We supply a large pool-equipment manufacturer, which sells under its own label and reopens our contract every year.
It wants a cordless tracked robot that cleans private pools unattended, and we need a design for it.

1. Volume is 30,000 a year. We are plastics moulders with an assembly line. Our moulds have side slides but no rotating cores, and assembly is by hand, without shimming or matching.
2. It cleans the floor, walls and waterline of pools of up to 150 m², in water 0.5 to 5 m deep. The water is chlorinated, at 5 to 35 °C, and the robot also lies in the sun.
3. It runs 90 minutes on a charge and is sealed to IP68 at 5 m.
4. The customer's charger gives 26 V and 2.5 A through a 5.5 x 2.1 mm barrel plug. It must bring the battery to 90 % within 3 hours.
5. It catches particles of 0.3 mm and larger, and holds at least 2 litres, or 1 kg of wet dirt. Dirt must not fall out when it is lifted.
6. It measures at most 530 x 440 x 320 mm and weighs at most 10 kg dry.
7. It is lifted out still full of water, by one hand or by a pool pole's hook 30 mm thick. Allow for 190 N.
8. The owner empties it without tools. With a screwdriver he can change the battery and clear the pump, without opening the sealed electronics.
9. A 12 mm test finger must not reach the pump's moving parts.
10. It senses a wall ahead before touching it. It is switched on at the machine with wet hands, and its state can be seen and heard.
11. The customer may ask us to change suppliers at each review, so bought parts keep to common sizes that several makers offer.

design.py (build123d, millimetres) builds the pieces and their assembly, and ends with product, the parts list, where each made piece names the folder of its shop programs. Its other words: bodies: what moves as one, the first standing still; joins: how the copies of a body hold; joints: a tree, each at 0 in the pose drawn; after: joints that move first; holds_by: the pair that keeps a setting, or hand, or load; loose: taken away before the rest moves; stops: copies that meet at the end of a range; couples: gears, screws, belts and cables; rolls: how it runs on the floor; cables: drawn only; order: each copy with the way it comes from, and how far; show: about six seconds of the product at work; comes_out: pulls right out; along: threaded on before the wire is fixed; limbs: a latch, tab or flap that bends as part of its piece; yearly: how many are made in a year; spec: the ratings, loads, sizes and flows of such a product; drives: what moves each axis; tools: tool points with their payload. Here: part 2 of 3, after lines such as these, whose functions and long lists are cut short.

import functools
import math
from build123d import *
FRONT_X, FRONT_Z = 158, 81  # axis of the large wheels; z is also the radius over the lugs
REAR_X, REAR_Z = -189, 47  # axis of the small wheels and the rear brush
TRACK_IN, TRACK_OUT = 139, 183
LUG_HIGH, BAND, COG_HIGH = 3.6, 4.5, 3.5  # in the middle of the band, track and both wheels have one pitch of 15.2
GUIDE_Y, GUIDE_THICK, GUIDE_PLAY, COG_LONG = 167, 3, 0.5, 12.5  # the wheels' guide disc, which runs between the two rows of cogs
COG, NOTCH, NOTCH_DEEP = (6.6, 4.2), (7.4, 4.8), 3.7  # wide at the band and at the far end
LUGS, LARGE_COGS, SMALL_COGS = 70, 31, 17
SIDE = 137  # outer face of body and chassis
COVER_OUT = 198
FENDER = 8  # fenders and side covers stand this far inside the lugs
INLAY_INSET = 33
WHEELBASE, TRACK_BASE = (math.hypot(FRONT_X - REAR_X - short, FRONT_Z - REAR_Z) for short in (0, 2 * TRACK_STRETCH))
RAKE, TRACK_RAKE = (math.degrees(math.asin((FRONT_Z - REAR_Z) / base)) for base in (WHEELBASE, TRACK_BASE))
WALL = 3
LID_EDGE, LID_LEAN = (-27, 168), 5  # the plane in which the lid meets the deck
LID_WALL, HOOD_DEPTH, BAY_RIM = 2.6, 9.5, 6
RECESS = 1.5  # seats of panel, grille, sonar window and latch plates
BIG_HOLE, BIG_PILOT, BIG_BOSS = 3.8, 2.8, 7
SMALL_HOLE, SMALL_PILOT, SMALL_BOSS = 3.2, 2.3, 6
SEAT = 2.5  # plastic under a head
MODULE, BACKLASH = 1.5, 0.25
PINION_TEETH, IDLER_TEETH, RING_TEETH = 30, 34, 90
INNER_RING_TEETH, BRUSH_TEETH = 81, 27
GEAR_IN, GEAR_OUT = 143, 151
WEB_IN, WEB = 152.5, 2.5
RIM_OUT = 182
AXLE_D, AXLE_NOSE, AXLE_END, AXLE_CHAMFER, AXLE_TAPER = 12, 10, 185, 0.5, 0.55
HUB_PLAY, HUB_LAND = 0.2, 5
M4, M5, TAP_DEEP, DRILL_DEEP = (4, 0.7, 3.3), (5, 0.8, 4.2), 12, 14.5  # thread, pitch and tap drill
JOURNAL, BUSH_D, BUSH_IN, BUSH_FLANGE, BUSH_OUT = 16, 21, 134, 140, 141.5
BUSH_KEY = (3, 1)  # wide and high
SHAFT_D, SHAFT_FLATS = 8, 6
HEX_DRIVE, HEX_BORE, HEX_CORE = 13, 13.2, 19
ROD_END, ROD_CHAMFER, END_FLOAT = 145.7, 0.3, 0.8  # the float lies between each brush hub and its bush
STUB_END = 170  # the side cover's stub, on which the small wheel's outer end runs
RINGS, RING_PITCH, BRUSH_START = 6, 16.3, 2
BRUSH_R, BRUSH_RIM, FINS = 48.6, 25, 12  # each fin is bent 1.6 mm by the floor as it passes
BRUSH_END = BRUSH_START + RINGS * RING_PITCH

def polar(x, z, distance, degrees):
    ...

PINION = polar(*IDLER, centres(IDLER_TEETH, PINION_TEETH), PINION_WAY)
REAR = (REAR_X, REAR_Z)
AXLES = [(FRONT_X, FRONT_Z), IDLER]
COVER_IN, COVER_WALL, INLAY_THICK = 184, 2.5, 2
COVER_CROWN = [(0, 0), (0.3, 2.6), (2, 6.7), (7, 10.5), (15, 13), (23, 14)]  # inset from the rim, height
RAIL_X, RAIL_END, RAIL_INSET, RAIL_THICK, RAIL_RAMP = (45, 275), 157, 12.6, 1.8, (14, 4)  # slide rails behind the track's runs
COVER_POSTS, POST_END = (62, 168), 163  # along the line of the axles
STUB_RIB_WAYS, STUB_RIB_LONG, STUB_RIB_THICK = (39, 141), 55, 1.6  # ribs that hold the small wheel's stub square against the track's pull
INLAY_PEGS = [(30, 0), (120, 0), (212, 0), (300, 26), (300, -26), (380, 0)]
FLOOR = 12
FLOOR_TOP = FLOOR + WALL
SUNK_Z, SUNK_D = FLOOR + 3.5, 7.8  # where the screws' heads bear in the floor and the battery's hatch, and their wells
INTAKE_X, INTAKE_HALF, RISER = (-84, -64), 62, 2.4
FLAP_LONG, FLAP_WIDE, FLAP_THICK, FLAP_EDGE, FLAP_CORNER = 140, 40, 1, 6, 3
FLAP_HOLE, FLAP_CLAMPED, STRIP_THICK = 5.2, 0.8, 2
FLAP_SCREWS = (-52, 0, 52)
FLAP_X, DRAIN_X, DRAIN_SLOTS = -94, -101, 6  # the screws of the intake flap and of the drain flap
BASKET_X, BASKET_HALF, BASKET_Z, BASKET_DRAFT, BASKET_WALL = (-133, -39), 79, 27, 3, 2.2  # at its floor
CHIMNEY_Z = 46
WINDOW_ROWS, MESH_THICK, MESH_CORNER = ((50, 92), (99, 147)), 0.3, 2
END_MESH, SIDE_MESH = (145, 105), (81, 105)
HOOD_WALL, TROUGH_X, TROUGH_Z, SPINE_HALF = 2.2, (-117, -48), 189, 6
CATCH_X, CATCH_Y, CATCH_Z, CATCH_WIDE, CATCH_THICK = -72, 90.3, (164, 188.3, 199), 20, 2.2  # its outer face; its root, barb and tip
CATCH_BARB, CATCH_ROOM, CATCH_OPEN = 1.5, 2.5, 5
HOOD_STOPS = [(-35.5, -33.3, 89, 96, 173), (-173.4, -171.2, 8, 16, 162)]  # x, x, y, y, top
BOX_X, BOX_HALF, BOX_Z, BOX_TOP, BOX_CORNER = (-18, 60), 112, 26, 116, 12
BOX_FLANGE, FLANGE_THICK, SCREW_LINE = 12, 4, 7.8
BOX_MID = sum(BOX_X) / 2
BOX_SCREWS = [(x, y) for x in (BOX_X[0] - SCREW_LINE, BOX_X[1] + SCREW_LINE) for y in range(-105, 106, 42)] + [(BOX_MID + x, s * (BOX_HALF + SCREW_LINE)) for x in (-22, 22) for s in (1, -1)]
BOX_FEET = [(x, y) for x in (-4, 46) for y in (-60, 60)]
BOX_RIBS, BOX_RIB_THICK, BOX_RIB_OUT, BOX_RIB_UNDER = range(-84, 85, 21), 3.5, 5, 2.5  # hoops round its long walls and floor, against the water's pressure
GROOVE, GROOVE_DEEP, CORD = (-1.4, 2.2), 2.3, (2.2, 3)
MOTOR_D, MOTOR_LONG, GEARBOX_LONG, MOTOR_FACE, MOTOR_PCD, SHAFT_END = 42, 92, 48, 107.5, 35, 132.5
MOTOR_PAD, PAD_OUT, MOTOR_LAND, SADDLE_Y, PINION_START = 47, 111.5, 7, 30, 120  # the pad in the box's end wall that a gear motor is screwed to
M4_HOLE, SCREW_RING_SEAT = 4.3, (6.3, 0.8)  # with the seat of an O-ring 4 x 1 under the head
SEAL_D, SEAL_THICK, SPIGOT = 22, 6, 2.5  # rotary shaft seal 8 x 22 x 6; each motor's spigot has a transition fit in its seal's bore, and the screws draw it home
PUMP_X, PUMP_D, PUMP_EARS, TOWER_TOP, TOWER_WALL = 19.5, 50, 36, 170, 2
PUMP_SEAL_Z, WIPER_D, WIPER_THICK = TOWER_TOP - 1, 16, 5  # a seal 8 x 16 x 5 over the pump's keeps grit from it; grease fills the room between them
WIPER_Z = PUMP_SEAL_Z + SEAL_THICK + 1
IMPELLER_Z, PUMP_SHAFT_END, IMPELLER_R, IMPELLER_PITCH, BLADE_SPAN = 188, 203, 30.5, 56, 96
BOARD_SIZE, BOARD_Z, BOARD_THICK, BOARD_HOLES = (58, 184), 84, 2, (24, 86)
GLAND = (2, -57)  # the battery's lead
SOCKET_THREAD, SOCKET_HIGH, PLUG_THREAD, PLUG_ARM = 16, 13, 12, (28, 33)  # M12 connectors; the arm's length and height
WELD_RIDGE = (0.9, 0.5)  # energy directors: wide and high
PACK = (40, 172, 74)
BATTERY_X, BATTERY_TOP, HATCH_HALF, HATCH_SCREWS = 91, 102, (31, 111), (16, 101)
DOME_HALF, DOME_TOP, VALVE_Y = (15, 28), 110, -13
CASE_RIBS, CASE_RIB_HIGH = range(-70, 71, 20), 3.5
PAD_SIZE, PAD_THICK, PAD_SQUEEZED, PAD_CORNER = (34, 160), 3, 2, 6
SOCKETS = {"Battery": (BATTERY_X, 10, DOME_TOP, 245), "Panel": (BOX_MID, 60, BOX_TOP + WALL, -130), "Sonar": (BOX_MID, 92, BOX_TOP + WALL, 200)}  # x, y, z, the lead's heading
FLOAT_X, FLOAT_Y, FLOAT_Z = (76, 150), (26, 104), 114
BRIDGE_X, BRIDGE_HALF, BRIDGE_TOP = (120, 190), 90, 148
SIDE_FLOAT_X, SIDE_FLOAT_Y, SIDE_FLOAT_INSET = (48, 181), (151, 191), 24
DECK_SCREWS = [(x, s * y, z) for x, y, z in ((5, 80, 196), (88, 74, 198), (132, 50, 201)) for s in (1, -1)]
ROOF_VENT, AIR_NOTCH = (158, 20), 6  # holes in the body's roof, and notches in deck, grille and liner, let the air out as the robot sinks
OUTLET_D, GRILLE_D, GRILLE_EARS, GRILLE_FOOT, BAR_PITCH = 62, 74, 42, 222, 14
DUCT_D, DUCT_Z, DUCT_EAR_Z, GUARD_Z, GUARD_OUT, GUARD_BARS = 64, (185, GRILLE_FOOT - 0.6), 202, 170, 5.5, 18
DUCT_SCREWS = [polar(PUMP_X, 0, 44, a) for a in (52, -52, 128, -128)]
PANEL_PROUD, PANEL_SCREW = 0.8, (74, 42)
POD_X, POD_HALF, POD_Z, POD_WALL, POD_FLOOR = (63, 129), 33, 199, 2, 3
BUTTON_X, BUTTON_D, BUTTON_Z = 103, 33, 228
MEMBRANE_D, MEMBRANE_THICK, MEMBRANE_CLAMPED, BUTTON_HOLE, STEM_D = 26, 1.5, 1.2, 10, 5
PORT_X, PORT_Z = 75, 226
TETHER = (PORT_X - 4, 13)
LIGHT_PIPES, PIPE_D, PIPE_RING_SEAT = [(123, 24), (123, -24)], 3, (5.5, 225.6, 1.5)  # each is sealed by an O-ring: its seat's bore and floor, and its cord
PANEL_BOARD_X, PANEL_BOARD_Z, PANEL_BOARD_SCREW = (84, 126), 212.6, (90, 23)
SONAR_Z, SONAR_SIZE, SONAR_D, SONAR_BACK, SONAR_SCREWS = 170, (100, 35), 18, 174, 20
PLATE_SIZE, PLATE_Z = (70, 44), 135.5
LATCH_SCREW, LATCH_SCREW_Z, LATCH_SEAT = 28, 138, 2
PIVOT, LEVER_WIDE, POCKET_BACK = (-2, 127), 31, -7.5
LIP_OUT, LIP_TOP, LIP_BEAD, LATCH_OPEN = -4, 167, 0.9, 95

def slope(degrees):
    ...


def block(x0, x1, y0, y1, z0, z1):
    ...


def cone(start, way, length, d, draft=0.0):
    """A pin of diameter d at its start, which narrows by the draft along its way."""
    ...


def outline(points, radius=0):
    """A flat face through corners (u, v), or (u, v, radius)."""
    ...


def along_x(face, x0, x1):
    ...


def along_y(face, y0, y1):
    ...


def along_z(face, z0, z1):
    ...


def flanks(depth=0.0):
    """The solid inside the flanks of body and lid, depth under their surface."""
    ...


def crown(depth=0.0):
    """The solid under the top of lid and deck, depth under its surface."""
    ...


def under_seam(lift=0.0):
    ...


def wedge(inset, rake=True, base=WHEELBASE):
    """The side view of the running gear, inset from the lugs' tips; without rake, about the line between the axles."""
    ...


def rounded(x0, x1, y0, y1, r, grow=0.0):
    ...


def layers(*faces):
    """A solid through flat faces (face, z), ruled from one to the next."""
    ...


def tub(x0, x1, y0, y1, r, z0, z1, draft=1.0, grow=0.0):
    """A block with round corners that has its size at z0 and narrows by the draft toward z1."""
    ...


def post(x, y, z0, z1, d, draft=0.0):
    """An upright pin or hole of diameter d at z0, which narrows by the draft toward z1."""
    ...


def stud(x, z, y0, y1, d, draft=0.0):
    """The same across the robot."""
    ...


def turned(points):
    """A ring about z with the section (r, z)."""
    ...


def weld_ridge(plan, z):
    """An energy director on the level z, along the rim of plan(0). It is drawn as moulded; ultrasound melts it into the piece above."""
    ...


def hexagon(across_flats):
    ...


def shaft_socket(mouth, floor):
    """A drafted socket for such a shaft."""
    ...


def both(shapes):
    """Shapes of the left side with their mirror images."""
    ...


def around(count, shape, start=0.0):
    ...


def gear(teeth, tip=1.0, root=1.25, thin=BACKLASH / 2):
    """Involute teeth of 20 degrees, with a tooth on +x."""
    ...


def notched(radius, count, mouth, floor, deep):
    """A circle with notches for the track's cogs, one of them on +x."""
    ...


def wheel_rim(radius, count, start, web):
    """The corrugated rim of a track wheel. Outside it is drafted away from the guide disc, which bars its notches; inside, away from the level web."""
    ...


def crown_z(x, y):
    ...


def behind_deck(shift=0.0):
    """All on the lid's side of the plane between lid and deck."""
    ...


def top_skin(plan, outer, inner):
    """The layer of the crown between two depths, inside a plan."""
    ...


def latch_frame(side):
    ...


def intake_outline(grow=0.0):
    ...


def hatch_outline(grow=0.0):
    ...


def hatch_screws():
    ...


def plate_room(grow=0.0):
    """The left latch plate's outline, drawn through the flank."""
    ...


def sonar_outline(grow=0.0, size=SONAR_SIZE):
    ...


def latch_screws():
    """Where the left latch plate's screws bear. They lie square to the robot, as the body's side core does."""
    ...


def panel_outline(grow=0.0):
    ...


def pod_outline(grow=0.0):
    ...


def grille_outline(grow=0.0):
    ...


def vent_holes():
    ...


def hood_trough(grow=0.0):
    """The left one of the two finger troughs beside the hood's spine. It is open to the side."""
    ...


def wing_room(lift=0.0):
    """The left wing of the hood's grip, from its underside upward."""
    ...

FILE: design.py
def catch_well(grow, top):
    """The room in which the left catch bends. Its wall stands on the basket's rim, so that no dirt gets past there."""
    half, back = CATCH_WIDE / 2 + 0.6, CATCH_Y - CATCH_THICK - CATCH_ROOM
    return tub(CATCH_X - half, CATCH_X + half, back, 110, 0, top, 160, 0.55 if grow else -0.55, grow)


def hood_catch():
    """A blade with a barb over the trough's floor, a lead-in, and a tab for the thumb."""
    y, (root, barb, tip) = CATCH_Y, CATCH_Z
    section = outline([(y - CATCH_THICK, root - 2), (y + 0.25, root - 2), (y, barb), (y + CATCH_BARB, barb), (y + CATCH_BARB - 0.05, barb + 0.8), (y - 0.1, barb + 4.5),
                       (y - 0.2, tip, 0.6), (y - CATCH_THICK + 0.36, tip, 0.6)])
    return along_x(section, CATCH_X - CATCH_WIDE, CATCH_X + CATCH_WIDE) & tub(CATCH_X - CATCH_WIDE / 2, CATCH_X + CATCH_WIDE / 2, 80, 100, 0, root - 3, tip + 1)


def hood_room(depth):
    """All inside the hood, depth under its surface."""
    dome = (flanks(HOOD_DEPTH + depth) & hood_front(depth)).cut(under_seam(-3 * bool(depth))) & crown(HOOD_DEPTH + depth)
    return dome.cut(*both([hood_trough(depth)]))


def make_basket_hood():
    floor = CATCH_Z[1] - HOOD_WALL - 0.6
    with BuildPart() as hood:
        add(hood_room(0))
        add(both([wing_room() & crown(HOOD_DEPTH)]))
        add(hood_room(HOOD_WALL).cut(*both([catch_well(2, floor + 2)])), mode=Mode.SUBTRACT)
        add(both([catch_well(0, floor) & flanks(HOOD_DEPTH + HOOD_WALL)]), mode=Mode.SUBTRACT)
        add(both([catch_well(0, floor + 4) & block(-150, 0, 0, CATCH_Y + 0.2, floor - 1, 200)]), mode=Mode.SUBTRACT)
        add(vent_holes(), mode=Mode.SUBTRACT)
    return hood.part


def hood_front(depth):
    """All behind the hood's front wall."""
    x = LID_EDGE[0] - 4 - depth
    return along_y(outline([(-300, 140), (x + 0.3, 140), (x - 1.2, 260), (-300, 260)]), -150, 150)


def basket_shell(depth):
    return tub(*BASKET_X, -BASKET_HALF, BASKET_HALF, 6, BASKET_Z + depth, 175, -BASKET_DRAFT, -depth + depth * slope(BASKET_DRAFT))


def chimney(grow):
    return tub(*INTAKE_X, -INTAKE_HALF, INTAKE_HALF, 5, BASKET_Z - 1 + 2 * bool(grow), CHIMNEY_Z - BASKET_WALL + grow, 1, 3 + grow)


def basket_windows():
    """For each wall, the way it faces and the bars that cut its two rows of windows."""
    middle = sum(BASKET_X) / 2
    across = [rounded(y - 15, y + 15, *row, 4) for row in WINDOW_ROWS for y in (-54, -18, 18, 54)]
    along = [rounded(middle + x - 17, middle + x + 17, *row, 4) for row in WINDOW_ROWS for x in (-20, 20)]
    return {"+X": [along_x(f, BASKET_X[1] - 4, 40) for f in across], "-X": [along_x(f, -260, BASKET_X[0] + 4) for f in across],
            "+Y": [along_y(f, BASKET_HALF - 4, 180) for f in along], "-Y": [along_y(f, -180, 4 - BASKET_HALF) for f in along]}


def make_basket():
    with BuildPart() as basket:
        add(basket_shell(0) & under_seam(-1))
        add((flanks(HOOD_DEPTH) & under_seam() & behind_deck(-1.5)).cut(under_seam(-BASKET_WALL)))
        add(basket_shell(BASKET_WALL), mode=Mode.SUBTRACT)
        # Catches and stops for the hood
        add(both(shape.cut(under_seam(-1)) for shape in (hood_catch(), *(tub(*plan, 0, top - 10, top) for *plan, top in HOOD_STOPS))))
        # The chimney over the intake, with a rib and bosses for its flap
        add(tub(FLAP_X - 1, FLAP_X + 1, 4 - FLAP_LONG / 2, FLAP_LONG / 2 - 4, 0, BASKET_Z + 1, CHIMNEY_Z, 0.55))
        add([chimney(BASKET_WALL), *(post(FLAP_X, y, BASKET_Z + 1, CHIMNEY_Z, SMALL_BOSS + 0.2, 0.55) for y in FLAP_SCREWS)])
        add([chimney(0), along_z(intake_outline(), CHIMNEY_Z - 4, CHIMNEY_Z + 1)], mode=Mode.SUBTRACT)
        add([post(FLAP_X, y, CHIMNEY_Z, BASKET_Z + 2.5, SMALL_PILOT + 0.1, 0.55) for y in FLAP_SCREWS], mode=Mode.SUBTRACT)
        add([bar for bars in basket_windows().values() for bar in bars], mode=Mode.SUBTRACT)
        add(meshes(), mode=Mode.SUBTRACT)
    return basket.part


def mesh(size):
    with BuildPart() as panel:
        with BuildSketch():
            RectangleRounded(*size, MESH_CORNER)
        extrude(amount=MESH_THICK)
    return panel.part


def make_end_mesh():
    return mesh(END_MESH)


def make_side_mesh():
    return mesh(SIDE_MESH)


def mesh_frame(turn):
    """On the inner face of the basket wall that faces that many degrees from +x."""
    z = (WINDOW_ROWS[1][1] + WINDOW_ROWS[0][0]) / 2
    half = (BASKET_HALF if turn % 180 else (BASKET_X[1] - BASKET_X[0]) / 2) + (z - BASKET_Z) * slope(BASKET_DRAFT) - BASKET_WALL
    return Pos(sum(BASKET_X) / 2, 0, z) * Rot(0, 0, turn) * Pos(half, 0) * Rot(0, BASKET_DRAFT, 0) * Plane.YZ.location


def meshes():
    """The four sheets as they lie on the mould's core. The basket is moulded over them, and the flow presses them against its bars."""
    return [mesh_frame(turn) * mesh(SIDE_MESH if turn % 180 else END_MESH) for turn in range(0, 360, 90)]


def make_flap():
    """The non-return flap of intake and drain."""
    with BuildPart() as flap:
        with BuildSketch():
            with Locations((FLAP_WIDE / 2 - FLAP_EDGE, 0)):
                RectangleRounded(FLAP_WIDE, FLAP_LONG, FLAP_CORNER)
            with Locations(*((0, y) for y in FLAP_SCREWS)):
                Circle(FLAP_HOLE / 2, mode=Mode.SUBTRACT)
        extrude(amount=FLAP_THICK)
    return flap.part


def make_flap_strip():
    """Clamps one edge of a flap. Its collars take the screws' force and set the squeeze."""
    with BuildPart() as strip:
        with BuildSketch(Plane.XY.offset(FLAP_CLAMPED)):
            RectangleRounded(8, FLAP_LONG - 4, 3)
        extrude(amount=STRIP_THICK)
        add([post(0, y, 0, FLAP_CLAMPED, FLAP_HOLE - 0.2) for y in FLAP_SCREWS])
        add([post(0, y, 0, FLAP_CLAMPED + STRIP_THICK, SMALL_HOLE) for y in FLAP_SCREWS], mode=Mode.SUBTRACT)
    return strip.part


def make_nose_float():
    """Closed-cell foam, with room for the leads between its lobes and holes to reach the deck's screws."""
    with BuildPart() as foam:
        add(both([tub(*FLOAT_X, *FLOAT_Y, 16, FLOAT_Z, 200, 1.5)]))
        add(tub(*BRIDGE_X, -BRIDGE_HALF, BRIDGE_HALF, 16, FLOAT_Z, BRIDGE_TOP, 1.5))
        add(under_seam(-WALL), mode=Mode.INTERSECT)
        add([post(x, y, FLOAT_Z, z, 9, -1) for x, y, z in DECK_SCREWS if x > FLOAT_X[0]], mode=Mode.SUBTRACT)
    return foam.part


def make_side_float():
    """Closed-cell foam inside the track, which grips the side cover's two long wells."""
    (x0, x1), (inner, outer) = SIDE_FLOAT_X, SIDE_FLOAT_Y
    half = lambda x: REAR_Z - SIDE_FLOAT_INSET + x * (FRONT_Z - REAR_Z) / WHEELBASE
    with BuildPart() as foam:
        with BuildSketch(Plane.XY.offset(inner)):
            add(outline([(x0, -half(x0)), (x1, -half(x1)), (x1, half(x1)), (x0, half(x0))], 8))
        extrude(amount=outer - inner, taper=1)
        add([post(x, 0, inner, outer, 11.4, -1) for x in COVER_POSTS], mode=Mode.SUBTRACT)
    return foam.part


# ---- Latches ----
def pivot_holes():
    return [cone((s * (LEVER_WIDE / 2 - 1), *PIVOT), (s, 0, 0), 70, 3) for s in (1, -1)]


def latch_pocket(grow=0.0):
    half = LEVER_WIDE / 2 + 0.6
    return Plane.XZ * tub(-half, half, PIVOT[1] - 4.4, PLATE_Z + (40 if not grow else 16), 0, -POCKET_BACK + grow, -30, -0.6, grow)


def on_plate(x, z, out):
    """A point that far outside the left latch plate's face, which is nearly flat round the pocket."""
    return x, 5.3 - (z - PIVOT[1]) * slope(25) + x * slope(1.5) + out, z


def pocket_bevel():
    """It is widest at the pocket's foot, and runs out up its sides."""
    half, foot, top = LEVER_WIDE / 2 + 0.6, PIVOT[1] - 4.4, PLATE_Z + 13
    rim = lambda grow, out: Wire.make_polygon([on_plate(x, z, out) for x, z in ((-half - grow, foot - grow), (half + grow, foot - grow), (half - 0.2, top), (0.2 - half, top))])
    return Solid.make_loft([rim(-0.2, -2), rim(2.4, 0.8)], True)


def make_left_latch_plate():
    local = latch_frame(1).inverse()
    with BuildPart() as plate:
        add(local * (flanks() & plate_room()).cut(flanks(RECESS)))
        add(latch_pocket(2) & local * flanks(0.7))
        add([stud(x, LATCH_SCREW_Z, -8, LATCH_SEAT + 3.2, 11.4, 6).cut(local * flanks(0.7)) for x in (-LATCH_SCREW, LATCH_SCREW)])
        add([latch_pocket(), *pivot_holes_within()], mode=Mode.SUBTRACT)
        # The bevel round the pocket, and the flute behind it over the pin's way
        add(pocket_bevel(), mode=Mode.SUBTRACT)
        start, end = (Vector(on_plate(x, PIVOT[1] + 1.5, 4.9)) for x in (-LEVER_WIDE / 2 - 4.5, 2.5 - PLATE_SIZE[0] / 2))
        add(cone(start, end - start, (end - start).length, 10, 0.55), mode=Mode.SUBTRACT)
        for x, p in zip((-LATCH_SCREW, LATCH_SCREW), latch_screws()):
            well = stud(x, p.Z, 0, 10, 6.3, -1.5) & local * stud(p.X, p.Z, p.Y, p.Y + 10, 14)
            add([well, stud(x - 0.3, p.Z, -8, LATCH_SEAT + 1, SMALL_HOLE + 0.3, -1)], mode=Mode.SUBTRACT)
    return plate.part


def pivot_holes_within():
    return [hole & block(-21, 21, -30, 30, 100, 200) for hole in pivot_holes()]


def make_right_latch_plate():
    with BuildPart() as plate:
        add(make_left_latch_plate().mirror(Plane.XZ))
    return plate.part


def lever_section():
    """From the knuckle up: the blade, the hook with its barb and lead-in, and the thumb tab."""
    y, z, top = LIP_OUT + 0.8, PIVOT[1], LIP_TOP
    points = [(PIVOT[0] - 4, z - 3.8, 3.4), (PIVOT[0] + 4, z - 3.8, 3.4), (PIVOT[0] + 3.4, z + 12), (y + 2.6, top - 6), (y + 2.6, top + 1), (y + 7, top + 6, 0.8), (y + 5.4, top + 7.6, 0.8),
              (y + 0.6, top + 3.2), (LIP_OUT - 5, top + 3.2, 0.6), (LIP_OUT - 5, top + 1), (LIP_OUT - 3.5, top), (LIP_OUT - 2.9, top), (LIP_OUT - 1.5, top + LIP_BEAD + 0.3),
              (y, top + LIP_BEAD + 0.3), (y, top - 6), (PIVOT[0] + 0.6, z + 11), (PIVOT[0] + 1.2, z + 3.6, 0.8), (PIVOT[0] - 4, z + 3.6, 3.4)]
    return outline(points)


def make_latch_lever():
    with BuildPart() as lever:
        with BuildSketch(Plane.YZ):
            add(lever_section())
        extrude(amount=LEVER_WIDE / 2, both=True, taper=0.55)
        add([cone((0, *PIVOT), (s, 0, 0), LEVER_WIDE, 3.25, -0.55) for s in (1, -1)], mode=Mode.SUBTRACT)
    return lever.part


# ---- Fittings of deck and nose ----
def make_grille():
    with BuildPart() as grille:
        add(top_skin(grille_outline(), -PANEL_PROUD, RECESS))
        add([cup & crown(0.5) for cup in (post(PUMP_X, 0, GRILLE_FOOT, 240, OUTLET_D + 3.7, -1.2), *both([post(PUMP_X, GRILLE_EARS, GRILLE_FOOT + 2, 240, 10.3, -1.8)]))])
        add(grille_slots(), mode=Mode.SUBTRACT)
        add(tub(PUMP_X + 28, PUMP_X + 36, -AIR_NOTCH / 2, AIR_NOTCH / 2, 0, GRILLE_FOOT, crown_z(PUMP_X, 0) - WALL, 2), mode=Mode.SUBTRACT)
        add(both([post(PUMP_X, GRILLE_EARS, GRILLE_FOOT + 4, 240, 6.6, -1), post(PUMP_X, GRILLE_EARS, GRILLE_FOOT, 240, SMALL_HOLE)]), mode=Mode.SUBTRACT)
    return grille.part


def grille_slots():
    bars = [tub(PUMP_X + k * BAR_PITCH - 1.7, PUMP_X + k * BAR_PITCH + 1.7, -40, 40, 0, GRILLE_FOOT - 1, 241, 0.6) for k in (-1.5, -0.5, 0.5, 1.5)]
    return post(PUMP_X, 0, GRILLE_FOOT - 0.5, 240, OUTLET_D - 0.6, -1.2).cut(*bars).solids()


def light_outline(grow=0.0):
    g = grow
    return outline([(91 - g, -41 - g, 4.5), (128 + g, -36 - g, 18), (131.5 + g, 0, 100), (128 + g, 36 + g, 18), (91 - g, 41 + g, 4.5),
                    (91 - g, 30.5 - g, 4.5), (120 - g, 27 - g, 11), (123 - g, 0, 90), (120 - g, -27 + g, 11), (91 - g, -30.5 + g, 4.5)])

def panel_wells():
    """The hollows in the panel's top: for the button, the charge socket, its flap's tether, the screw heads and the light pipes' O-rings."""
    return [post(BUTTON_X, 0, BUTTON_Z, 240, BUTTON_D, -4), post(PORT_X, 0, PORT_Z, 240, 13, -0.6), post(*TETHER, PORT_Z - 0.5, 240, 3, -0.55),
            *both([post(*PANEL_SCREW, crown_z(*PANEL_SCREW) + 0.1, 240, 6.2)]), *(post(*at, PIPE_RING_SEAT[1], 240, PIPE_RING_SEAT[0]) for at in LIGHT_PIPES)]


def make_panel():
    with BuildPart() as panel:
        add(top_skin(panel_outline(), -PANEL_PROUD, RECESS))
        # A sealed pod for the board under it
        pod = layers((pod_outline(-0.2), POD_Z), (pod_outline(0.25), 240)).cut(layers((pod_outline(-POD_WALL), POD_Z - 1), (pod_outline(-POD_WALL - 0.45), 241)))
        (x, y), (ring_d, ring_z, cord) = PANEL_BOARD_SCREW, PIPE_RING_SEAT
        cups = [post(BUTTON_X, 0, BUTTON_Z - 2, 240, BUTTON_D + 3, -1), post(PORT_X, 0, PORT_Z - 2, 240, 16.2, -0.7), post(*TETHER, PORT_Z - 2.5, 240, 6.6, -0.7),
                *both([post(x, y, PANEL_BOARD_Z + BOARD_THICK, 240, SMALL_BOSS, -0.55)]), *(post(*at, ring_z - 1.6, 240, ring_d + 4.2, -1) for at in LIGHT_PIPES)]
        add([shape & crown(0.6) for shape in (pod, *cups)])
        add(along_z(light_outline(0.1), 215, 240).cut(crown(0.2)), mode=Mode.SUBTRACT)
        add([*panel_wells(), post(BUTTON_X, 0, BUTTON_Z - 3, 240, BUTTON_HOLE), post(PORT_X, 0, PORT_Z - 3, 240, 8),
             *(post(*at, ring_z - 2, 240, PIPE_D + 0.4) for at in LIGHT_PIPES), *both([post(*PANEL_SCREW, 220, 240, SMALL_HOLE)]),
             *both([post(x, y, PANEL_BOARD_Z, 228, SMALL_PILOT + 0.1, 0.55)])], mode=Mode.SUBTRACT)
    return panel.part


def make_pod_base():
    """Welded under the panel's pod."""
    with BuildPart() as base:
        add(layers((pod_outline(-0.2), POD_Z), (pod_outline(-0.2 - POD_FLOOR * slope(1)), POD_Z - POD_FLOOR)))
        add(along_z(pod_outline(-POD_WALL - 0.15), POD_Z, POD_Z + 2).cut(along_z(pod_outline(-POD_WALL - 1.6), POD_Z, POD_Z + 2)))
        add(weld_ridge(lambda grow: pod_outline(grow - POD_WALL / 2 - 0.1), POD_Z))
        add(post(BUTTON_X, 0, POD_Z - POD_FLOOR - 1, POD_Z + 1, 12.2), mode=Mode.SUBTRACT)  # for an M12 gland
    return base.part


def make_light_guide():
    with BuildPart() as guide:
        add(top_skin(light_outline(), -PANEL_PROUD - 0.4, 0.2))
        add([post(*at, PANEL_BOARD_Z + 4, 240, PIPE_D, -0.55) & crown(-0.5) for at in LIGHT_PIPES])
    return guide.part


def make_button():
    """A dished membrane with a stem over the switch. The panel backs all but its middle, so that 5 m of water press the 4.9 N switch with 2.2 N."""
    r, rim, stem = MEMBRANE_D / 2, MEMBRANE_THICK, PANEL_BOARD_Z + BOARD_THICK + 5.3 - BUTTON_Z
    with BuildPart() as button:
        with BuildSketch(Plane.XZ):
            add(outline([(0, 1), (4.5, 1.1), (6, 2.6), (8, 2.7), (8.6, rim), (r, rim), (r, 0), (STEM_D / 2, 0), (STEM_D / 2 - 0.2, stem), (0, stem)]))
        revolve(axis=Axis.Z)
    return button.part


def make_button_ring():
    """Welded into the panel's well by the energy director under its foot, it squeezes the button's rim by a fifth."""
    r, foot, (wide, high) = BUTTON_D / 2 - 0.2, MEMBRANE_D / 2 + 0.6, WELD_RIDGE
    ridge = [((foot + r) / 2 + x, z) for x, z in ((-wide / 2, 0), (-0.1, -high), (0.1, -high), (wide / 2, 0))]
    with BuildPart() as ring:
        with BuildSketch(Plane.XZ):
            add(outline([(foot, 0), *ridge, (r, 0), (r, 2.4), (9, 2.7), (9, MEMBRANE_CLAMPED), (foot, MEMBRANE_CLAMPED)]))
        revolve(axis=Axis.Z)
    return ring.part


def make_port_flap():
    with BuildPart() as flap:
        add(top_skin(outline([(62, -18, 2), (83, -18, 9), (83, 18, 9), (62, 18, 2)]), -PANEL_PROUD - 3, -PANEL_PROUD))
        add([plug & crown(-2) for plug in (post(PORT_X, 0, PORT_Z + 3, 240, 13.7), post(*TETHER, PORT_Z, 240, 3.6))])  # plug and tether
        add(post(PORT_X, 0, PORT_Z, PORT_Z + 7, 9.4), mode=Mode.SUBTRACT)
    return flap.part


def make_sonar_window():
    forward = lambda y, x0, x1, d, draft=0.0: cone((x0, y, SONAR_Z), (x1 - x0, 0, 0), abs(x1 - x0), d, draft)
    with BuildPart() as window:
        add((flanks(-1) & along_x(sonar_outline(), 170, 210)).cut(flanks(RECESS)))
        add(along_x(sonar_outline(-4), 170, 210).cut(flanks(-0.5)), mode=Mode.SUBTRACT)
        add([tube & flanks(0.5) for tube in (forward(0, SONAR_BACK, 200, SONAR_D + 4, -0.6), *(forward(s * SONAR_SCREWS, SONAR_BACK, 200, SMALL_BOSS, -0.6) for s in (1, -1)))])
        add([forward(0, SONAR_BACK, 200, SONAR_D + 0.1, -0.55), *(forward(s * SONAR_SCREWS, SONAR_BACK, 185, SMALL_PILOT + 0.05, 0.55) for s in (1, -1))], mode=Mode.SUBTRACT)
    return window.part


def make_duct():
    """The ring in which the impeller runs, with bars that keep fingers from it."""
    r, (low, high), ear = DUCT_D / 2, DUCT_Z, DUCT_EAR_Z
    with BuildPart() as duct:
        add(Pos(PUMP_X, 0) * turned([(r + 1.4, low), (r + 2.4, low), (r + 3, ear + SEAT / 2), (r + 2.3, high), (r + 0.3, high), (r, low + 4)]))
        with BuildSketch(Plane.XY.offset(ear)):
            for x, y in DUCT_SCREWS:
                with Locations((PUMP_X, 0)), PolarLocations(41, 1, math.degrees(math.atan2(y, x - PUMP_X))):
                    SlotOverall(15, 9)
            with Locations(*DUCT_SCREWS):
                Circle(SMALL_HOLE / 2, mode=Mode.SUBTRACT)
        extrude(amount=SEAT)
        add([Pos(PUMP_X, 0) * bar for bar in around(GUARD_BARS, tub(r + 1.6, r + GUARD_OUT, -1.3, 1.3, 0, ear + SEAT / 2, GUARD_Z, 0.7))])
    return duct.part


# ---- Running gear. Each piece's z points outward from the robot's centre plane. ----
def track_stations():
    """A frame for each lug and cog, evenly spaced in the middle of the band: x outward from the lugs' tips, y along the track."""
    inset, turn = LUG_HIGH + BAND / 2, TRACK_RAKE
    a, b = REAR_Z - inset, FRONT_Z - inset
    front, rear, run = math.radians(90 + turn) * b, math.radians(90 - turn) * a, TRACK_BASE * math.cos(math.radians(turn))
    for k in range(LUGS):
        s = 2 * (front + run + rear) * min(k, LUGS - k) / LUGS
        if s < front:
            x, y, angle = *polar(TRACK_BASE, 0, b, math.degrees(s / b)), math.degrees(s / b)
        elif s < front + run:
            x, y, angle = *polar(*polar(TRACK_BASE, 0, b, 90 + turn), s - front, 180 + turn), 90 + turn
        else:
            angle = 90 + turn + math.degrees((s - front - run) / a)
            x, y = polar(0, 0, a, angle)
        side = 1 if k <= LUGS / 2 else -1
        yield Pos(x, side * y) * Rot(0, 0, side * angle) * Pos(inset, 0)


def make_track():
    """Lugs outside. The cogs inside stand to one side of the wheels' guide discs and to the other in turn."""
    patch = lambda depth, wide, z0, z1: Wire.make_polygon([(-depth, s * wide / 2, z) for s, z in ((-1, z0), (1, z0), (1, z1), (-1, z1))])
    lug = Solid.make_loft([patch(LUG_HIGH + 0.6, 8, TRACK_IN + 0.6, TRACK_OUT - 0.6), patch(0.05, 4.4, TRACK_IN + 3, TRACK_OUT - 3)], True)
    near, foot = GUIDE_THICK / 2 + GUIDE_PLAY, LUG_HIGH + BAND
    cogs = [Solid.make_loft([patch(foot - 0.5, COG[0], GUIDE_Y + s * near, GUIDE_Y + s * (near + COG_LONG)),
                             patch(foot + COG_HIGH, COG[1], GUIDE_Y + s * (near + 0.5), GUIDE_Y + s * (near + COG_LONG - 0.5))], True) for s in (1, -1)]
    with BuildPart() as track:
        with BuildSketch(Plane.XY.offset(TRACK_IN)):
            add(wedge(LUG_HIGH, False, TRACK_BASE))
            add(wedge(foot, False, TRACK_BASE), mode=Mode.SUBTRACT)
        extrude(amount=TRACK_OUT - TRACK_IN)
        add([at * tooth for k, at in enumerate(track_stations()) for tooth in (lug, cogs[k % 2])])
    return track.part


def axle_hub():
    """A hub that runs on a stepped, fixed axle by a short land at each end, between the chassis's socket and the side cover."""
    a, b, end, draft = (AXLE_D + HUB_PLAY) / 2, (AXLE_NOSE + HUB_PLAY) / 2, RIM_OUT - 0.5, HUB_LAND * slope(0.55)
    return turned([(a + draft, WEB_IN + 0.4), (a + 0.5, WEB_IN), (a + 3, WEB_IN), (b + 2.7, end), (b, end), (b + draft, end - HUB_LAND), (a, WEB_IN + HUB_LAND)])


def rib(r0, r1, z0, z1, thick=1.8):
    return tub(r0, r1, -thick / 2, thick / 2, 0, z0, z1, 0.6)


def make_large_wheel():
    """The sprocket, with a gear ring toothed outside for the idler and inside for the brush."""
    radius = FRONT_Z - LUG_HIGH - BAND
    with BuildPart() as wheel:
        add([wheel_rim(radius, LARGE_COGS, WEB_IN, WEB_IN), axle_hub()])
        with BuildSketch(Plane.XY.offset(WEB_IN)):
            add(notched(radius - 0.2, LARGE_COGS, NOTCH[0] + 0.5, NOTCH[1] + 0.5, NOTCH_DEEP))
            Circle(AXLE_D / 2 + 1.5, mode=Mode.SUBTRACT)
            with PolarLocations(38, 8, 22.5):
                Circle(9, mode=Mode.SUBTRACT)
        extrude(amount=WEB)
        with BuildSketch(Plane.XY.offset(WEB_IN)):
            add(gear(RING_TEETH, 0.95))
            add(gear(INNER_RING_TEETH, 1.25, 0.9, -BACKLASH / 2), mode=Mode.SUBTRACT)
        extrude(amount=GEAR_IN - GEAR_OUT)
        add(around(8, rib(8, radius - 8, WEB_IN + 1, WEB_IN + 12)))
    return wheel.part


def brush_hub():
    """Runs in a bush, and drives a brush core by its hexagon. A rod through it keeps the two halves in line."""
    tip, shoulder, collar = BRUSH_END - 19, BRUSH_END + 0.3, BUSH_OUT + END_FLOAT
    spigot = layers((hexagon(HEX_DRIVE - 0.4), tip), (hexagon(HEX_DRIVE), shoulder))
    journal = turned([(0, shoulder), (JOURNAL / 2 - 0.4, shoulder), (JOURNAL / 2, collar), (JOURNAL / 2 + 2.5, collar), (JOURNAL / 2 + 2.5, ROD_END - 0.2), (0, ROD_END - 0.2)])
    return spigot.fuse(journal).cut(post(0, 0, ROD_END, tip - 1, SHAFT_D + 0.25, -0.52))


def make_small_wheel():
    """The idler sprocket. Its hub turns half of the rear brush, and runs in a bush at one end and on the side cover's stub at the other."""
    radius, bore = REAR_Z - LUG_HIGH - BAND, JOURNAL + HUB_PLAY - (STUB_END - ROD_END) * 2 * slope(0.55)
    with BuildPart() as wheel:
        add([wheel_rim(radius, SMALL_COGS, GEAR_IN, GUIDE_Y), brush_hub()])
        with BuildSketch(Plane.XY.offset(GUIDE_Y - WEB / 2)):
            add(notched(radius - 1, SMALL_COGS, NOTCH[0] + 1.2, NOTCH[1] + 1.4, NOTCH_DEEP))
            with PolarLocations(22, 6, 30):
                Circle(5, mode=Mode.SUBTRACT)
        extrude(amount=WEB)
        add(turned([(0, ROD_END - 0.2), (10.5, ROD_END - 0.2), (10.9, GUIDE_Y), (10.7, RIM_OUT), (0, RIM_OUT)]))
        add(around(6, rib(9.5, radius - 8, GUIDE_Y - 1, GEAR_IN + 10)))
        add(post(0, 0, ROD_END - 0.2, RIM_OUT, bore, -0.55), mode=Mode.SUBTRACT)
    return wheel.part


def gear_rim(teeth, draft=-1):
    return along_z(gear(teeth), GEAR_IN, GEAR_OUT).cut(post(0, 0, GEAR_IN, GEAR_OUT, MODULE * (teeth - 2.5) - 4, draft))


def make_brush_gear():
    with BuildPart() as wheel:
        add([gear_rim(BRUSH_TEETH), brush_hub(), turned([(9, GEAR_IN), (17, GEAR_IN), (17, ROD_END - 0.2), (9, ROD_END - 0.2)])])
    return wheel.part


def make_pinion():
    """Keyed on the gear motor's flats and held by a screw in the shaft's end, 1.5 clear of its bush's flange."""
    seat = SHAFT_END + SEAT
    with BuildPart() as pinion:
        add([gear_rim(PINION_TEETH), turned([(0, PINION_START), (JOURNAL / 2 - 0.22, PINION_START), (JOURNAL / 2, GEAR_IN), (19.5, GEAR_IN), (19.5, GEAR_IN + WEB), (0, GEAR_IN + WEB)])])
        add([shaft_socket(PINION_START - 1, SHAFT_END), post(0, 0, SHAFT_END - 1, seat, 4.3), post(0, 0, seat, GEAR_OUT, 9.6, -1)], mode=Mode.SUBTRACT)
    return pinion.part


def make_idler():
    root = MODULE * (IDLER_TEETH / 2 - 1.25)
    with BuildPart() as idler:
        add([gear_rim(IDLER_TEETH, 1), axle_hub()])
        add(turned([(8, WEB_IN), (9.8, WEB_IN), (9.9, GEAR_OUT - WEB), (root - 1, GEAR_OUT - WEB), (root - 1, GEAR_OUT), (12.3, GEAR_OUT), (12.2, WEB_IN + WEB), (8, WEB_IN + WEB)]))
    return idler.part


def make_bush():
    """Pressed and keyed into the chassis, and captive behind the hub that runs in it."""
    r, out, (wide, high) = JOURNAL / 2 + 0.12, BUSH_D / 2 + 0.04, BUSH_KEY
    with BuildPart() as bush:
        with BuildSketch(Plane.XZ):
            add(outline([(r, BUSH_IN), (out - 0.5, BUSH_IN), (out - 0.05, BUSH_IN + 0.8), (out, BUSH_FLANGE), (out + 2, BUSH_FLANGE), (out + 2, BUSH_OUT), (r + 0.5, BUSH_OUT), (r + 0.07, BUSH_OUT - 0.4)]))
        revolve(axis=Axis.Z)
        add(tub(out - 1, BUSH_D / 2 + high, -wide / 2, wide / 2, 0, BUSH_FLANGE, BUSH_IN + 1, 0.55))
    return bush.part


AXLE_LONG, AXLE_SEAT, AXLE_STEP, AXLE_KNURL = AXLE_END - SIDE, WEB_IN - SIDE, WEB_IN + HUB_LAND + 0.5 - SIDE, 11
AXLE_TIP = AXLE_D - 2 * AXLE_SEAT * slope(AXLE_TAPER)


def tapped_hole(thread):
    """A countersunk, tapped blind hole below z = 0."""
    r, core = thread[0] / 2, thread[2] / 2
    return turned([(0, 0), (r + 0.4, 0), (r, -0.4), (r, -TAP_DEEP), (core, -TAP_DEEP), (core, -DRILL_DEEP), (0, -DRILL_DEEP - core * slope(20))])


def make_axle():
    """Its knurled end, tapered as its socket is, is pressed into the chassis; the side cover is screwed to the other."""
    with BuildPart() as axle:
        with BuildSketch(Plane.XZ):
            Polygon((0, 0), (AXLE_TIP / 2, 0), (AXLE_D / 2, AXLE_SEAT), (AXLE_D / 2, AXLE_STEP), (AXLE_NOSE / 2, AXLE_STEP + 2),
                    (AXLE_NOSE / 2, AXLE_LONG), (0, AXLE_LONG), align=None)
        revolve(axis=Axis.Z)
        chamfer(axle.faces().filter_by(Plane.XY).edges(), AXLE_CHAMFER)
        with Locations((0, 0, AXLE_LONG)):
            add(tapped_hole(M4), mode=Mode.SUBTRACT)
    return axle.part


def make_brush_rod():
    with BuildPart() as rod:
        Cylinder(SHAFT_D / 2, 2 * ROD_END)
        chamfer(rod.edges().filter_by(GeomType.CIRCLE), ROD_CHAMFER)
        with Locations(*rod.faces().filter_by(Plane.XY)):
            add(tapped_hole(M5), mode=Mode.SUBTRACT)
    return rod.part


def make_brush_core():
    """A length of hexagon tube."""
    with BuildPart() as core:
        with BuildSketch():
            add(hexagon(HEX_CORE))
            add(hexagon(HEX_BORE), mode=Mode.SUBTRACT)
        extrude(amount=BRUSH_END - BRUSH_START)
    return core.part


def make_core_plug():
    """The inner bearing of a brush half."""
    with BuildPart() as plug:
        with BuildSketch():
            Circle(13)
        extrude(amount=0.2 - BRUSH_START)
        add(along_z(hexagon(HEX_DRIVE + 0.25), 0, 6))
        add(post(0, 0, 6, -BRUSH_START, SHAFT_D + 0.25, -0.55), mode=Mode.SUBTRACT)
    return plug.part


def make_brush_ring():
    half, lean = RING_PITCH / 2, 0.1
    blade = lambda thick: outline([(BRUSH_RIM - 1, -thick / 2 - 0.2), (BRUSH_R - 0.1 * (thick < 1.6), -thick / 2), (BRUSH_R - 0.1 * (thick < 1.6), thick / 2), (BRUSH_RIM - 1, thick / 2 + 0.2)])
    with BuildPart() as ring:
        add(turned([(BRUSH_RIM - 2 + lean, -half), (BRUSH_RIM - lean, -half), (BRUSH_RIM, 0), (BRUSH_RIM - lean, half), (BRUSH_RIM - 2 + lean, half), (BRUSH_RIM - 2, 1),
                    (13, 1), (13 - lean, 3), (0, 3), (0, -3), (13 - lean, -3), (13, -1), (BRUSH_RIM - 2, -1)]))
        add(along_z(hexagon(HEX_CORE - 0.05), -half, half), mode=Mode.SUBTRACT)
        add(around(FINS, layers((blade(1.4), 0.6 - half), (blade(1.6), 0), (blade(1.4), half - 0.6))))
    return ring.part


def cover_crown(depth):
    """The side cover's bulge, depth under its surface."""
    wires = []
    for k, (inset, high) in enumerate(COVER_CROWN):
        (i0, h0), (i1, h1) = COVER_CROWN[max(k - 1, 0)], COVER_CROWN[min(k + 1, len(COVER_CROWN) - 1)]
        way = Vector(h1 - h0, i0 - i1).normalized() * depth
        wires.append(Pos(0, 0, COVER_IN + high + (way.Y if k else -bool(depth))) * wedge(FENDER + inset + way.X, False).outer_wire())
    return Solid.make_loft(wires)


def cover_axles():
    return [math.dist(REAR, at) for at in AXLES]


def cover_wells():
    """What the cover's outer face holds under the inlay: its recess, the stub's hollow, the screws' wells and the notch to prise it out by."""
    floor = COVER_OUT - INLAY_THICK
    tip = WHEELBASE + FRONT_Z - INLAY_INSET
    return [along_z(wedge(INLAY_INSET - 0.15, False), floor, COVER_OUT + 1), along_z(rounded(tip - 4, tip + 2.6, -11, 11, 2), floor + 0.4, COVER_OUT + 1),
            post(0, 0, STUB_END + SEAT, COVER_OUT, JOURNAL - 5, -0.6), *(post(x, 0, AXLE_END + SEAT, COVER_OUT, 10, -1) for x in cover_axles()), *(post(x, 0, POST_END + SEAT, COVER_OUT, 8.4, -1) for x in COVER_POSTS)]


def slide_rail():
    """It lies 1 mm behind the cogs of a run, and carries the robot where the track meets a step."""
    (x0, x1), (long, high), y = RAIL_X, RAIL_RAMP, REAR_Z - RAIL_INSET
    line = [(x0, y - high), (x0 + long, y), (x1 - long, y), (x1, y - high)]
    section = lambda g: outline([*((u + g * s, v + g) for (u, v), s in zip(line, (-1, 0, 0, 1))), *((u + g * s, v - RAIL_THICK - g) for (u, v), s in zip(line[::-1], (1, 0, 0, -1)))])
    return Rot(0, 0, RAKE) * layers((section(0), RAIL_END), (section((COVER_OUT - RAIL_END) * slope(0.6)), COVER_OUT))


def make_side_cover():
    """It is also the strut that holds the two wheels apart against the track's pull."""
    floor = COVER_OUT - INLAY_THICK
    with BuildPart() as cover:
        add(cover_crown(0))
        add(cover_crown(COVER_WALL), mode=Mode.SUBTRACT)
        add(layers((wedge(INLAY_INSET - 1.5, False), floor - COVER_WALL), (wedge(INLAY_INSET - 5, False), floor + 0.5)))
        # Slide rails, the small wheel's stub with its ribs, wells for the screws and sockets for the inlay's pegs
        add([rail & cover_crown(1).fuse(block(-100, 500, -100, 100, RAIL_END, COVER_IN - 1)) for rail in both([slide_rail()])])
        add(both((Rot(0, 0, way) * rib(JOURNAL / 4, STUB_RIB_LONG, COVER_OUT, COVER_IN, STUB_RIB_THICK)) & cover_crown(1) for way in STUB_RIB_WAYS))
        add(turned([(0, STUB_END), (JOURNAL / 2 - 0.6, STUB_END), (JOURNAL / 2, STUB_END + 0.6), (JOURNAL / 2 + (floor - STUB_END) * slope(0.55), floor), (0, floor)]))
        add([*(post(x, 0, RIM_OUT - 0.2, floor, AXLE_NOSE + 5, -1) for x in cover_axles()), *(post(x, 0, POST_END, floor, 13, -1) for x in COVER_POSTS),
             *(post(x, y, floor - 4, floor, 8, -1) for x, y in INLAY_PEGS)])
        add([*cover_wells(), *(post(x, 0, RIM_OUT - 1, AXLE_END, AXLE_NOSE + 0.2) for x in cover_axles()), *(post(x, 0, AXLE_END - 1, floor, 4.4) for x in cover_axles()),
             *(post(x, 0, POST_END - 1, floor, BIG_HOLE) for x in COVER_POSTS), *(post(x, y, floor - 7, floor + 1, 3.9, -0.6) for x, y in INLAY_PEGS)], mode=Mode.SUBTRACT)
    return cover.part


def make_inlay():
    """Hides the side cover's screws. It is located by pegs and held by adhesive tape."""
    floor = COVER_OUT - INLAY_THICK
    with BuildPart() as inlay:
        with BuildSketch(Plane.XY.offset(floor)):
            add(wedge(INLAY_INSET, False))
        extrude(amount=INLAY_THICK)
        peg = turned([(0, floor + 1), (1.8, floor + 1), (1.75, floor - 2.5), (1.3, floor - 3), (0, floor - 3)])
        add([Pos(x, y) * peg for x, y in INLAY_PEGS])
    return inlay.part


# ---- Motor box, pump and battery ----
def box_outline(grow):
    return rounded(*BOX_X, -BOX_HALF, BOX_HALF, BOX_CORNER, grow)


def box_shell(depth):
    return tub(*BOX_X, -BOX_HALF, BOX_HALF, BOX_CORNER, BOX_TOP, BOX_Z + depth, 1, -depth)


def motor_screws():
    """Where the screws pass through the box's end walls into the gear motors."""
    return [polar(*PINION, MOTOR_PCD / 2, 45 + 90 * k) for k in range(4)]


def shaft_ways():
    """The holes in the box's left wall: one bore for the motor's spigot and the seal, with a lead-in, and those for the screws and their O-rings."""
    mouth, (ring_d, ring_deep) = MOTOR_FACE + SPIGOT + SEAL_THICK + 0.8, SCREW_RING_SEAT
    return [stud(*PINION, MOTOR_FACE - 1, mouth, SEAL_D), stud(*PINION, mouth - 0.8, mouth + 1, SEAL_D, -20),
            *(hole for at in motor_screws() for hole in (stud(*at, MOTOR_FACE - 1, PAD_OUT, M4_HOLE), stud(*at, PAD_OUT - ring_deep, PAD_OUT + 1, ring_d)))]


def make_motor_box():
    x, z = PINION
    with BuildPart() as box:
        add(box_shell(0))
        add(layers((box_outline(-1), BOX_TOP - FLANGE_THICK - 0.2), (box_outline(BOX_FLANGE - 0.1), BOX_TOP - FLANGE_THICK), (box_outline(BOX_FLANGE), BOX_TOP)))
        add([post(*at, BOX_TOP - 1, BOX_TOP - 13, BIG_BOSS + 0.3, 0.6) for at in BOX_SCREWS])
        add([post(*at, BOX_Z + 1, SUNK_Z + SEAT, BIG_BOSS + 0.3, 0.6) for at in BOX_FEET])
        add([tub(BOX_X[0] - BOX_RIB_OUT, BOX_X[1] + BOX_RIB_OUT, y - BOX_RIB_THICK / 2, y + BOX_RIB_THICK / 2, 0, BOX_TOP - 1, BOX_Z - BOX_RIB_UNDER, 0.55) for y in BOX_RIBS])
        add(box_shell(WALL), mode=Mode.SUBTRACT)
        # Each gear motor stands square on four lands of a drafted pad; the upper two strip off the core by 0.2
        half, low, high = MOTOR_PAD / 2, z - MOTOR_D / 2, z + MOTOR_D / 2
        inner = lambda level: (MOTOR_FACE + (level - low - 4.5) * slope(0.52), level)
        add(both([along_x(outline([inner(low - 6.5), inner(high), (MOTOR_FACE + 2, high), (MOTOR_FACE + 2, low - 6.5)]), x - half, x + half),
                  along_y(outline([(x - half, z - half, 12), (x + half, z - half, 12), (x + half, high + 12), (x - half, high + 12)]), MOTOR_FACE + 1.5, PAD_OUT),
                  *(stud(*at, MOTOR_FACE, MOTOR_FACE + 1, MOTOR_LAND) for at in motor_screws())]))
        # Housings for their seals, saddles under their far ends, and caps over the feet's screws
        add(both([stud(x, z, PAD_OUT - 1, MOTOR_FACE + SPIGOT + SEAL_THICK + 0.8, SEAL_D + 4.6, 1)]))
        add(both([tub(BOX_X[0] + 3, BOX_X[1] - 3, SADDLE_Y - 1.1, SADDLE_Y + 1.1, 0, BOX_Z + 1, z - 14, 0.6).cut(stud(x, z, 0, MOTOR_FACE, MOTOR_D - 0.8))]))
        add([post(*at, BOX_Z + 1, BOX_Z + 6, BIG_BOSS + 0.3, 1) for at in BOX_FEET])
        add(along_z(box_outline(GROOVE[1]), BOX_TOP - GROOVE_DEEP, BOX_TOP).cut(along_z(box_outline(GROOVE[0]), BOX_TOP - GROOVE_DEEP, BOX_TOP)), mode=Mode.SUBTRACT)
        add([*box_pilots(), *both(shaft_ways()), *foot_pilots()], mode=Mode.SUBTRACT)
    return box.part


def box_pilots():
    return [post(x, y, BOX_TOP, BOX_TOP - 11, BIG_PILOT + 0.1, 0.55) for x, y in BOX_SCREWS]


def foot_pilots():
    return [post(x, y, SUNK_Z + SEAT, BOX_Z + 3.5, BIG_PILOT + 0.1, 0.55) for x, y in BOX_FEET]


def make_gasket():
    middle = sum(GROOVE) / 2
    with BuildPart() as gasket:
        with BuildSketch(Plane.XY.offset(BOX_TOP - GROOVE_DEEP)):
            add(box_outline(middle + CORD[0] / 2))
            add(box_outline(middle - CORD[0] / 2), mode=Mode.SUBTRACT)
        extrude(amount=CORD[1])
        fillet(gasket.edges().filter_by(Plane.XY), 0.8)
    return gasket.part


def board_screws():
    return [(BOX_MID + a * BOARD_HOLES[0], b * BOARD_HOLES[1]) for a in (1, -1) for b in (1, -1)]


def socket_hole(name):
    x, y, z, heading = SOCKETS[name]
    return post(x, y, z - WALL - 1, z + 1, SOCKET_THREAD + 0.2)


def cover_hollows():
    """The blind holes in the cover's underside: the pump motor's room, the stepped bore for its spigot and seals, with lead-ins, and the pilots of its screws."""
    roof = TOWER_TOP - WALL
    return [post(PUMP_X, 0, BOX_TOP, roof, PUMP_D + 4, 1), post(PUMP_X, 0, roof - 1, PUMP_SEAL_Z + SEAL_THICK, SEAL_D), post(PUMP_X, 0, roof + 0.6, roof - 1, SEAL_D, -25),
            post(PUMP_X, 0, roof, WIPER_Z + WIPER_THICK, WIPER_D), post(PUMP_X, 0, WIPER_Z, WIPER_Z - 2, WIPER_D, -25),
            *both([post(PUMP_X, PUMP_EARS, BOX_TOP, BOX_TOP + 11.5, BIG_PILOT + 0.1, 0.55)])]


def make_box_cover():
    """The tower's thin, glass-filled wall gives the pump motor's 28 W to the water at a rise of 28 K."""
    top, lip = BOX_TOP + WALL, WIPER_Z + WIPER_THICK + 2
    with BuildPart() as cover:
        add(along_z(box_outline(BOX_FLANGE), BOX_TOP, top))
        add([post(PUMP_X, 0, BOX_TOP, TOWER_TOP, PUMP_D + 4 + 2 * TOWER_WALL, 1), post(PUMP_X, 0, TOWER_TOP - 1, WIPER_Z + 1.5, SEAL_D + 6, 1),
             post(PUMP_X, 0, WIPER_Z, lip, WIPER_D + 6, 1)])
        add(both([post(PUMP_X, PUMP_EARS, top - 1, BOX_TOP + 14, BIG_BOSS + 0.3, 0.6)]))
        add(layers((box_outline(1), top - 1), (box_outline(0.85), top + 8)).cut(layers((box_outline(-1), top - 1), (box_outline(-0.85), top + 8))))
        add([tub(BOX_X[0], BOX_X[1], y - 1, y + 1, 0, top - 1, top + 7) for y in (-90, -43, 43)])
        add([post(x, y, BOX_TOP + 1, BOARD_Z + BOARD_THICK, SMALL_BOSS + 0.5, 0.55) for x, y in board_screws()])
        add([*cover_hollows(), post(PUMP_X, 0, lip - 3, lip + 1, SHAFT_D + 1), *(post(x, y, BOX_TOP - 1, top + 1, BIG_HOLE) for x, y in BOX_SCREWS),
             post(*GLAND, BOX_TOP - 1, top + 1, 16.2), *(socket_hole(name) for name in ("Panel", "Sonar")),  # for an M16 gland
             *(post(x, y, BOARD_Z + BOARD_THICK, BOX_TOP - 5, SMALL_PILOT + 0.15, 0.55) for x, y in board_screws())], mode=Mode.SUBTRACT)
    return cover.part


def blade(r0, r1, below, above, over=0.0):
    """A left-handed helical blade, from below to above its middle surface. Turning anticlockwise, seen from above, it lifts the water."""
    wires = []
    for k in range(9):
        angle = -over + (BLADE_SPAN + 2 * over) * k / 8
        z = 1.5 + IMPELLER_PITCH * angle / 360
        wires.append(Rot(0, 0, -angle) * Wire.make_polygon([(r0, 0, z - below), (r1, 0, z - below), (r1, 0, z + above), (r0, 0, z + above)]))
    return Solid.make_loft(wires)


IMPELLER_HIGH = PUMP_SHAFT_END - IMPELLER_Z + 3


def make_impeller():
    with BuildPart() as impeller:
        add(post(0, 0, 0, IMPELLER_HIGH, 14.4, 0.52))
        add(around(3, blade(6, 9, 20, 0) & post(0, 0, 0, IMPELLER_HIGH, 14.6, -0.52)))  # under the blades the hub's draft is reversed
        add(around(3, blade(6, IMPELLER_R, 1.1, 1.1)))
        add([shaft_socket(-1, PUMP_SHAFT_END - IMPELLER_Z), post(0, 0, 0, IMPELLER_HIGH, 4.3)], mode=Mode.SUBTRACT)
    return impeller.part


PACK_TOP = FLOOR_TOP + PAD_SQUEEZED + PACK[2]


def pack_outline(grow):
    return rounded(BATTERY_X - PACK[0] / 2, BATTERY_X + PACK[0] / 2, -PACK[1] / 2, PACK[1] / 2, 3, grow)

def battery_shell(depth):
    """The case, with a dome for its socket and its relief valve."""
    (x, y), grow = DOME_HALF, 4.8 - depth
    return [layers((pack_outline(grow), FLOOR_TOP), (pack_outline(grow - 1.5), BATTERY_TOP - depth)),
            tub(BATTERY_X - x, BATTERY_X + x, -y, y, 9, DOME_TOP - depth, PACK_TOP, -2, -depth)]


def make_battery_case():
    half = PACK[0] / 2 + 4.8 + CASE_RIB_HIGH
    with BuildPart() as case:
        add(battery_shell(0))
        add([tub(BATTERY_X - half, BATTERY_X + half, y - 1.5, y + 1.5, 0, FLOOR_TOP, BATTERY_TOP - 6, 0.55) for y in CASE_RIBS])
        add(battery_shell(WALL), mode=Mode.SUBTRACT)
        add([tub(BATTERY_X - PACK[0] / 2 - 1, BATTERY_X + PACK[0] / 2 + 1, y - 1, y + 1, 0, BATTERY_TOP - 1, PACK_TOP, 0.6) for y in (-65, -35, 35, 65)])
        add([socket_hole("Battery"), post(BATTERY_X, VALVE_Y, DOME_TOP - WALL - 1, DOME_TOP + 1, 12.2)], mode=Mode.SUBTRACT)  # for an M12 valve
    return case.part


def make_battery_hatch():
    """Welded to the case, whose walls bear on its inner rim, and let into the chassis's floor with its screws sunk."""
    rim = lambda grow, lean: layers((pack_outline(grow), FLOOR_TOP), (pack_outline(grow + lean), FLOOR_TOP + 6))
    with BuildPart() as hatch:
        with BuildSketch(Plane.XY.offset(FLOOR)):
            add(hatch_outline())
        extrude(amount=WALL)
        add([rim(1.7, -0.13).cut(rim(0.25, 0.06)), weld_ridge(lambda grow: pack_outline(grow + 1.8 + WALL / 2), FLOOR_TOP)])
        add([post(x, y, FLOOR + 1, SUNK_Z + SEAT, SUNK_D + 5, 1) for x, y in hatch_screws()])
        add([hole for x, y in hatch_screws() for hole in (post(x, y, FLOOR, SUNK_Z, SUNK_D, 1), post(x, y, FLOOR, SUNK_Z + SEAT, BIG_HOLE))], mode=Mode.SUBTRACT)
    return hatch.part


def make_battery_pad():
    """Presses the pack against the case's ribs."""
    with BuildPart() as pad:
        with BuildSketch():
            RectangleRounded(*PAD_SIZE, PAD_CORNER)
        extrude(amount=PAD_THICK)
    return pad.part


def circuit_board(size, holes, corner):
    with BuildPart() as board:
        with BuildSketch():
            RectangleRounded(*size, corner)
            with Locations(*holes):
                Circle(SMALL_HOLE / 2, mode=Mode.SUBTRACT)
        extrude(amount=BOARD_THICK)
    return board.part


MAIN_BOARD = (BOARD_SIZE[::-1], [(a * BOARD_HOLES[1], b * BOARD_HOLES[0]) for a in (1, -1) for b in (1, -1)], 3)
PANEL_BOARD_MID = sum(PANEL_BOARD_X) / 2
PANEL_BOARD = ((PANEL_BOARD_X[1] - PANEL_BOARD_X[0], 2 * POD_HALF - 7), [(PANEL_BOARD_SCREW[0] - PANEL_BOARD_MID, s * PANEL_BOARD_SCREW[1]) for s in (1, -1)], 7)


def make_main_board():
    return circuit_board(*MAIN_BOARD)


def make_panel_board():
    return circuit_board(*PANEL_BOARD)


# ---- Bought parts, to their catalogues' sizes; their insides are left out, simplified ----
def lathed(points):
    with BuildPart() as part:
        with BuildSketch(Plane.XZ):
            add(outline(points))
        revolve(axis=Axis.Z)
    return part.part


def pan_screw(d, length, head, high, point):
    with BuildPart() as screw:
        add(lathed([(0, -length), (d * (0.1 if point > 1 else 0.39), -length), (d / 2, point - length), (d / 2, 0), (head / 2, 0), (head / 2, high * 0.5), (head * 0.32, high), (0, high)]))
        with BuildSketch(Plane.XY.offset(high)):
            Rectangle(head * 0.5, head * 0.12)
            Rectangle(head * 0.12, head * 0.5)
        extrude(amount=-high / 2, mode=Mode.SUBTRACT)
    return screw.part


def make_big_screw():
    return pan_screw(3.5, 13, 6.6, 2.9, 2.8)


def make_small_screw():
    return pan_screw(2.9, 9.5, 5.5, 2.4, 2.3)


def make_m4_screw():
    return pan_screw(4, 10, 8, 3.1, 0.5)


def make_rod_screw():
    with BuildPart() as screw:
        add(lathed([(0, -10), (1.9, -10), (2.5, -9.4), (2.5, 0), (4.75, 0), (4.75, 0.4), (4.3, 1.1), (1.9, 2.75), (0, 2.75)]))
        add(along_z(hexagon(3), 1, 3), mode=Mode.SUBTRACT)
    return screw.part


def make_rod_washer():
    return lathed([(2.65, 0), (5, 0), (5, 1), (2.65, 1)])


def make_latch_pin():
    """As it sits; free, it is 3.4 mm across."""
    with BuildPart() as pin:
        add(lathed([(1.25, 0), (1.42, 0), (1.54, 0.4), (1.54, 35.6), (1.42, 36), (1.25, 36)]))
        add(block(0, 2, -0.2, 0.2, 0, 36), mode=Mode.SUBTRACT)
    return pin.part


def lip_seal(d, top):
    """Its sprung lip faces the water, toward +z."""
    r, out = SHAFT_D / 2, d / 2 + 0.12
    return lathed([(r + 1, 0), (out, 0), (out, top), (out - 1.4, top), (out - 1.4, 1.6), (r + 1.8, 1.6), (r + 1.4, 4.2), (r + 0.4, 4.2), (r - 0.2, 3.2), (r + 0.5, 1.6), (r - 0.1, 0.4)])
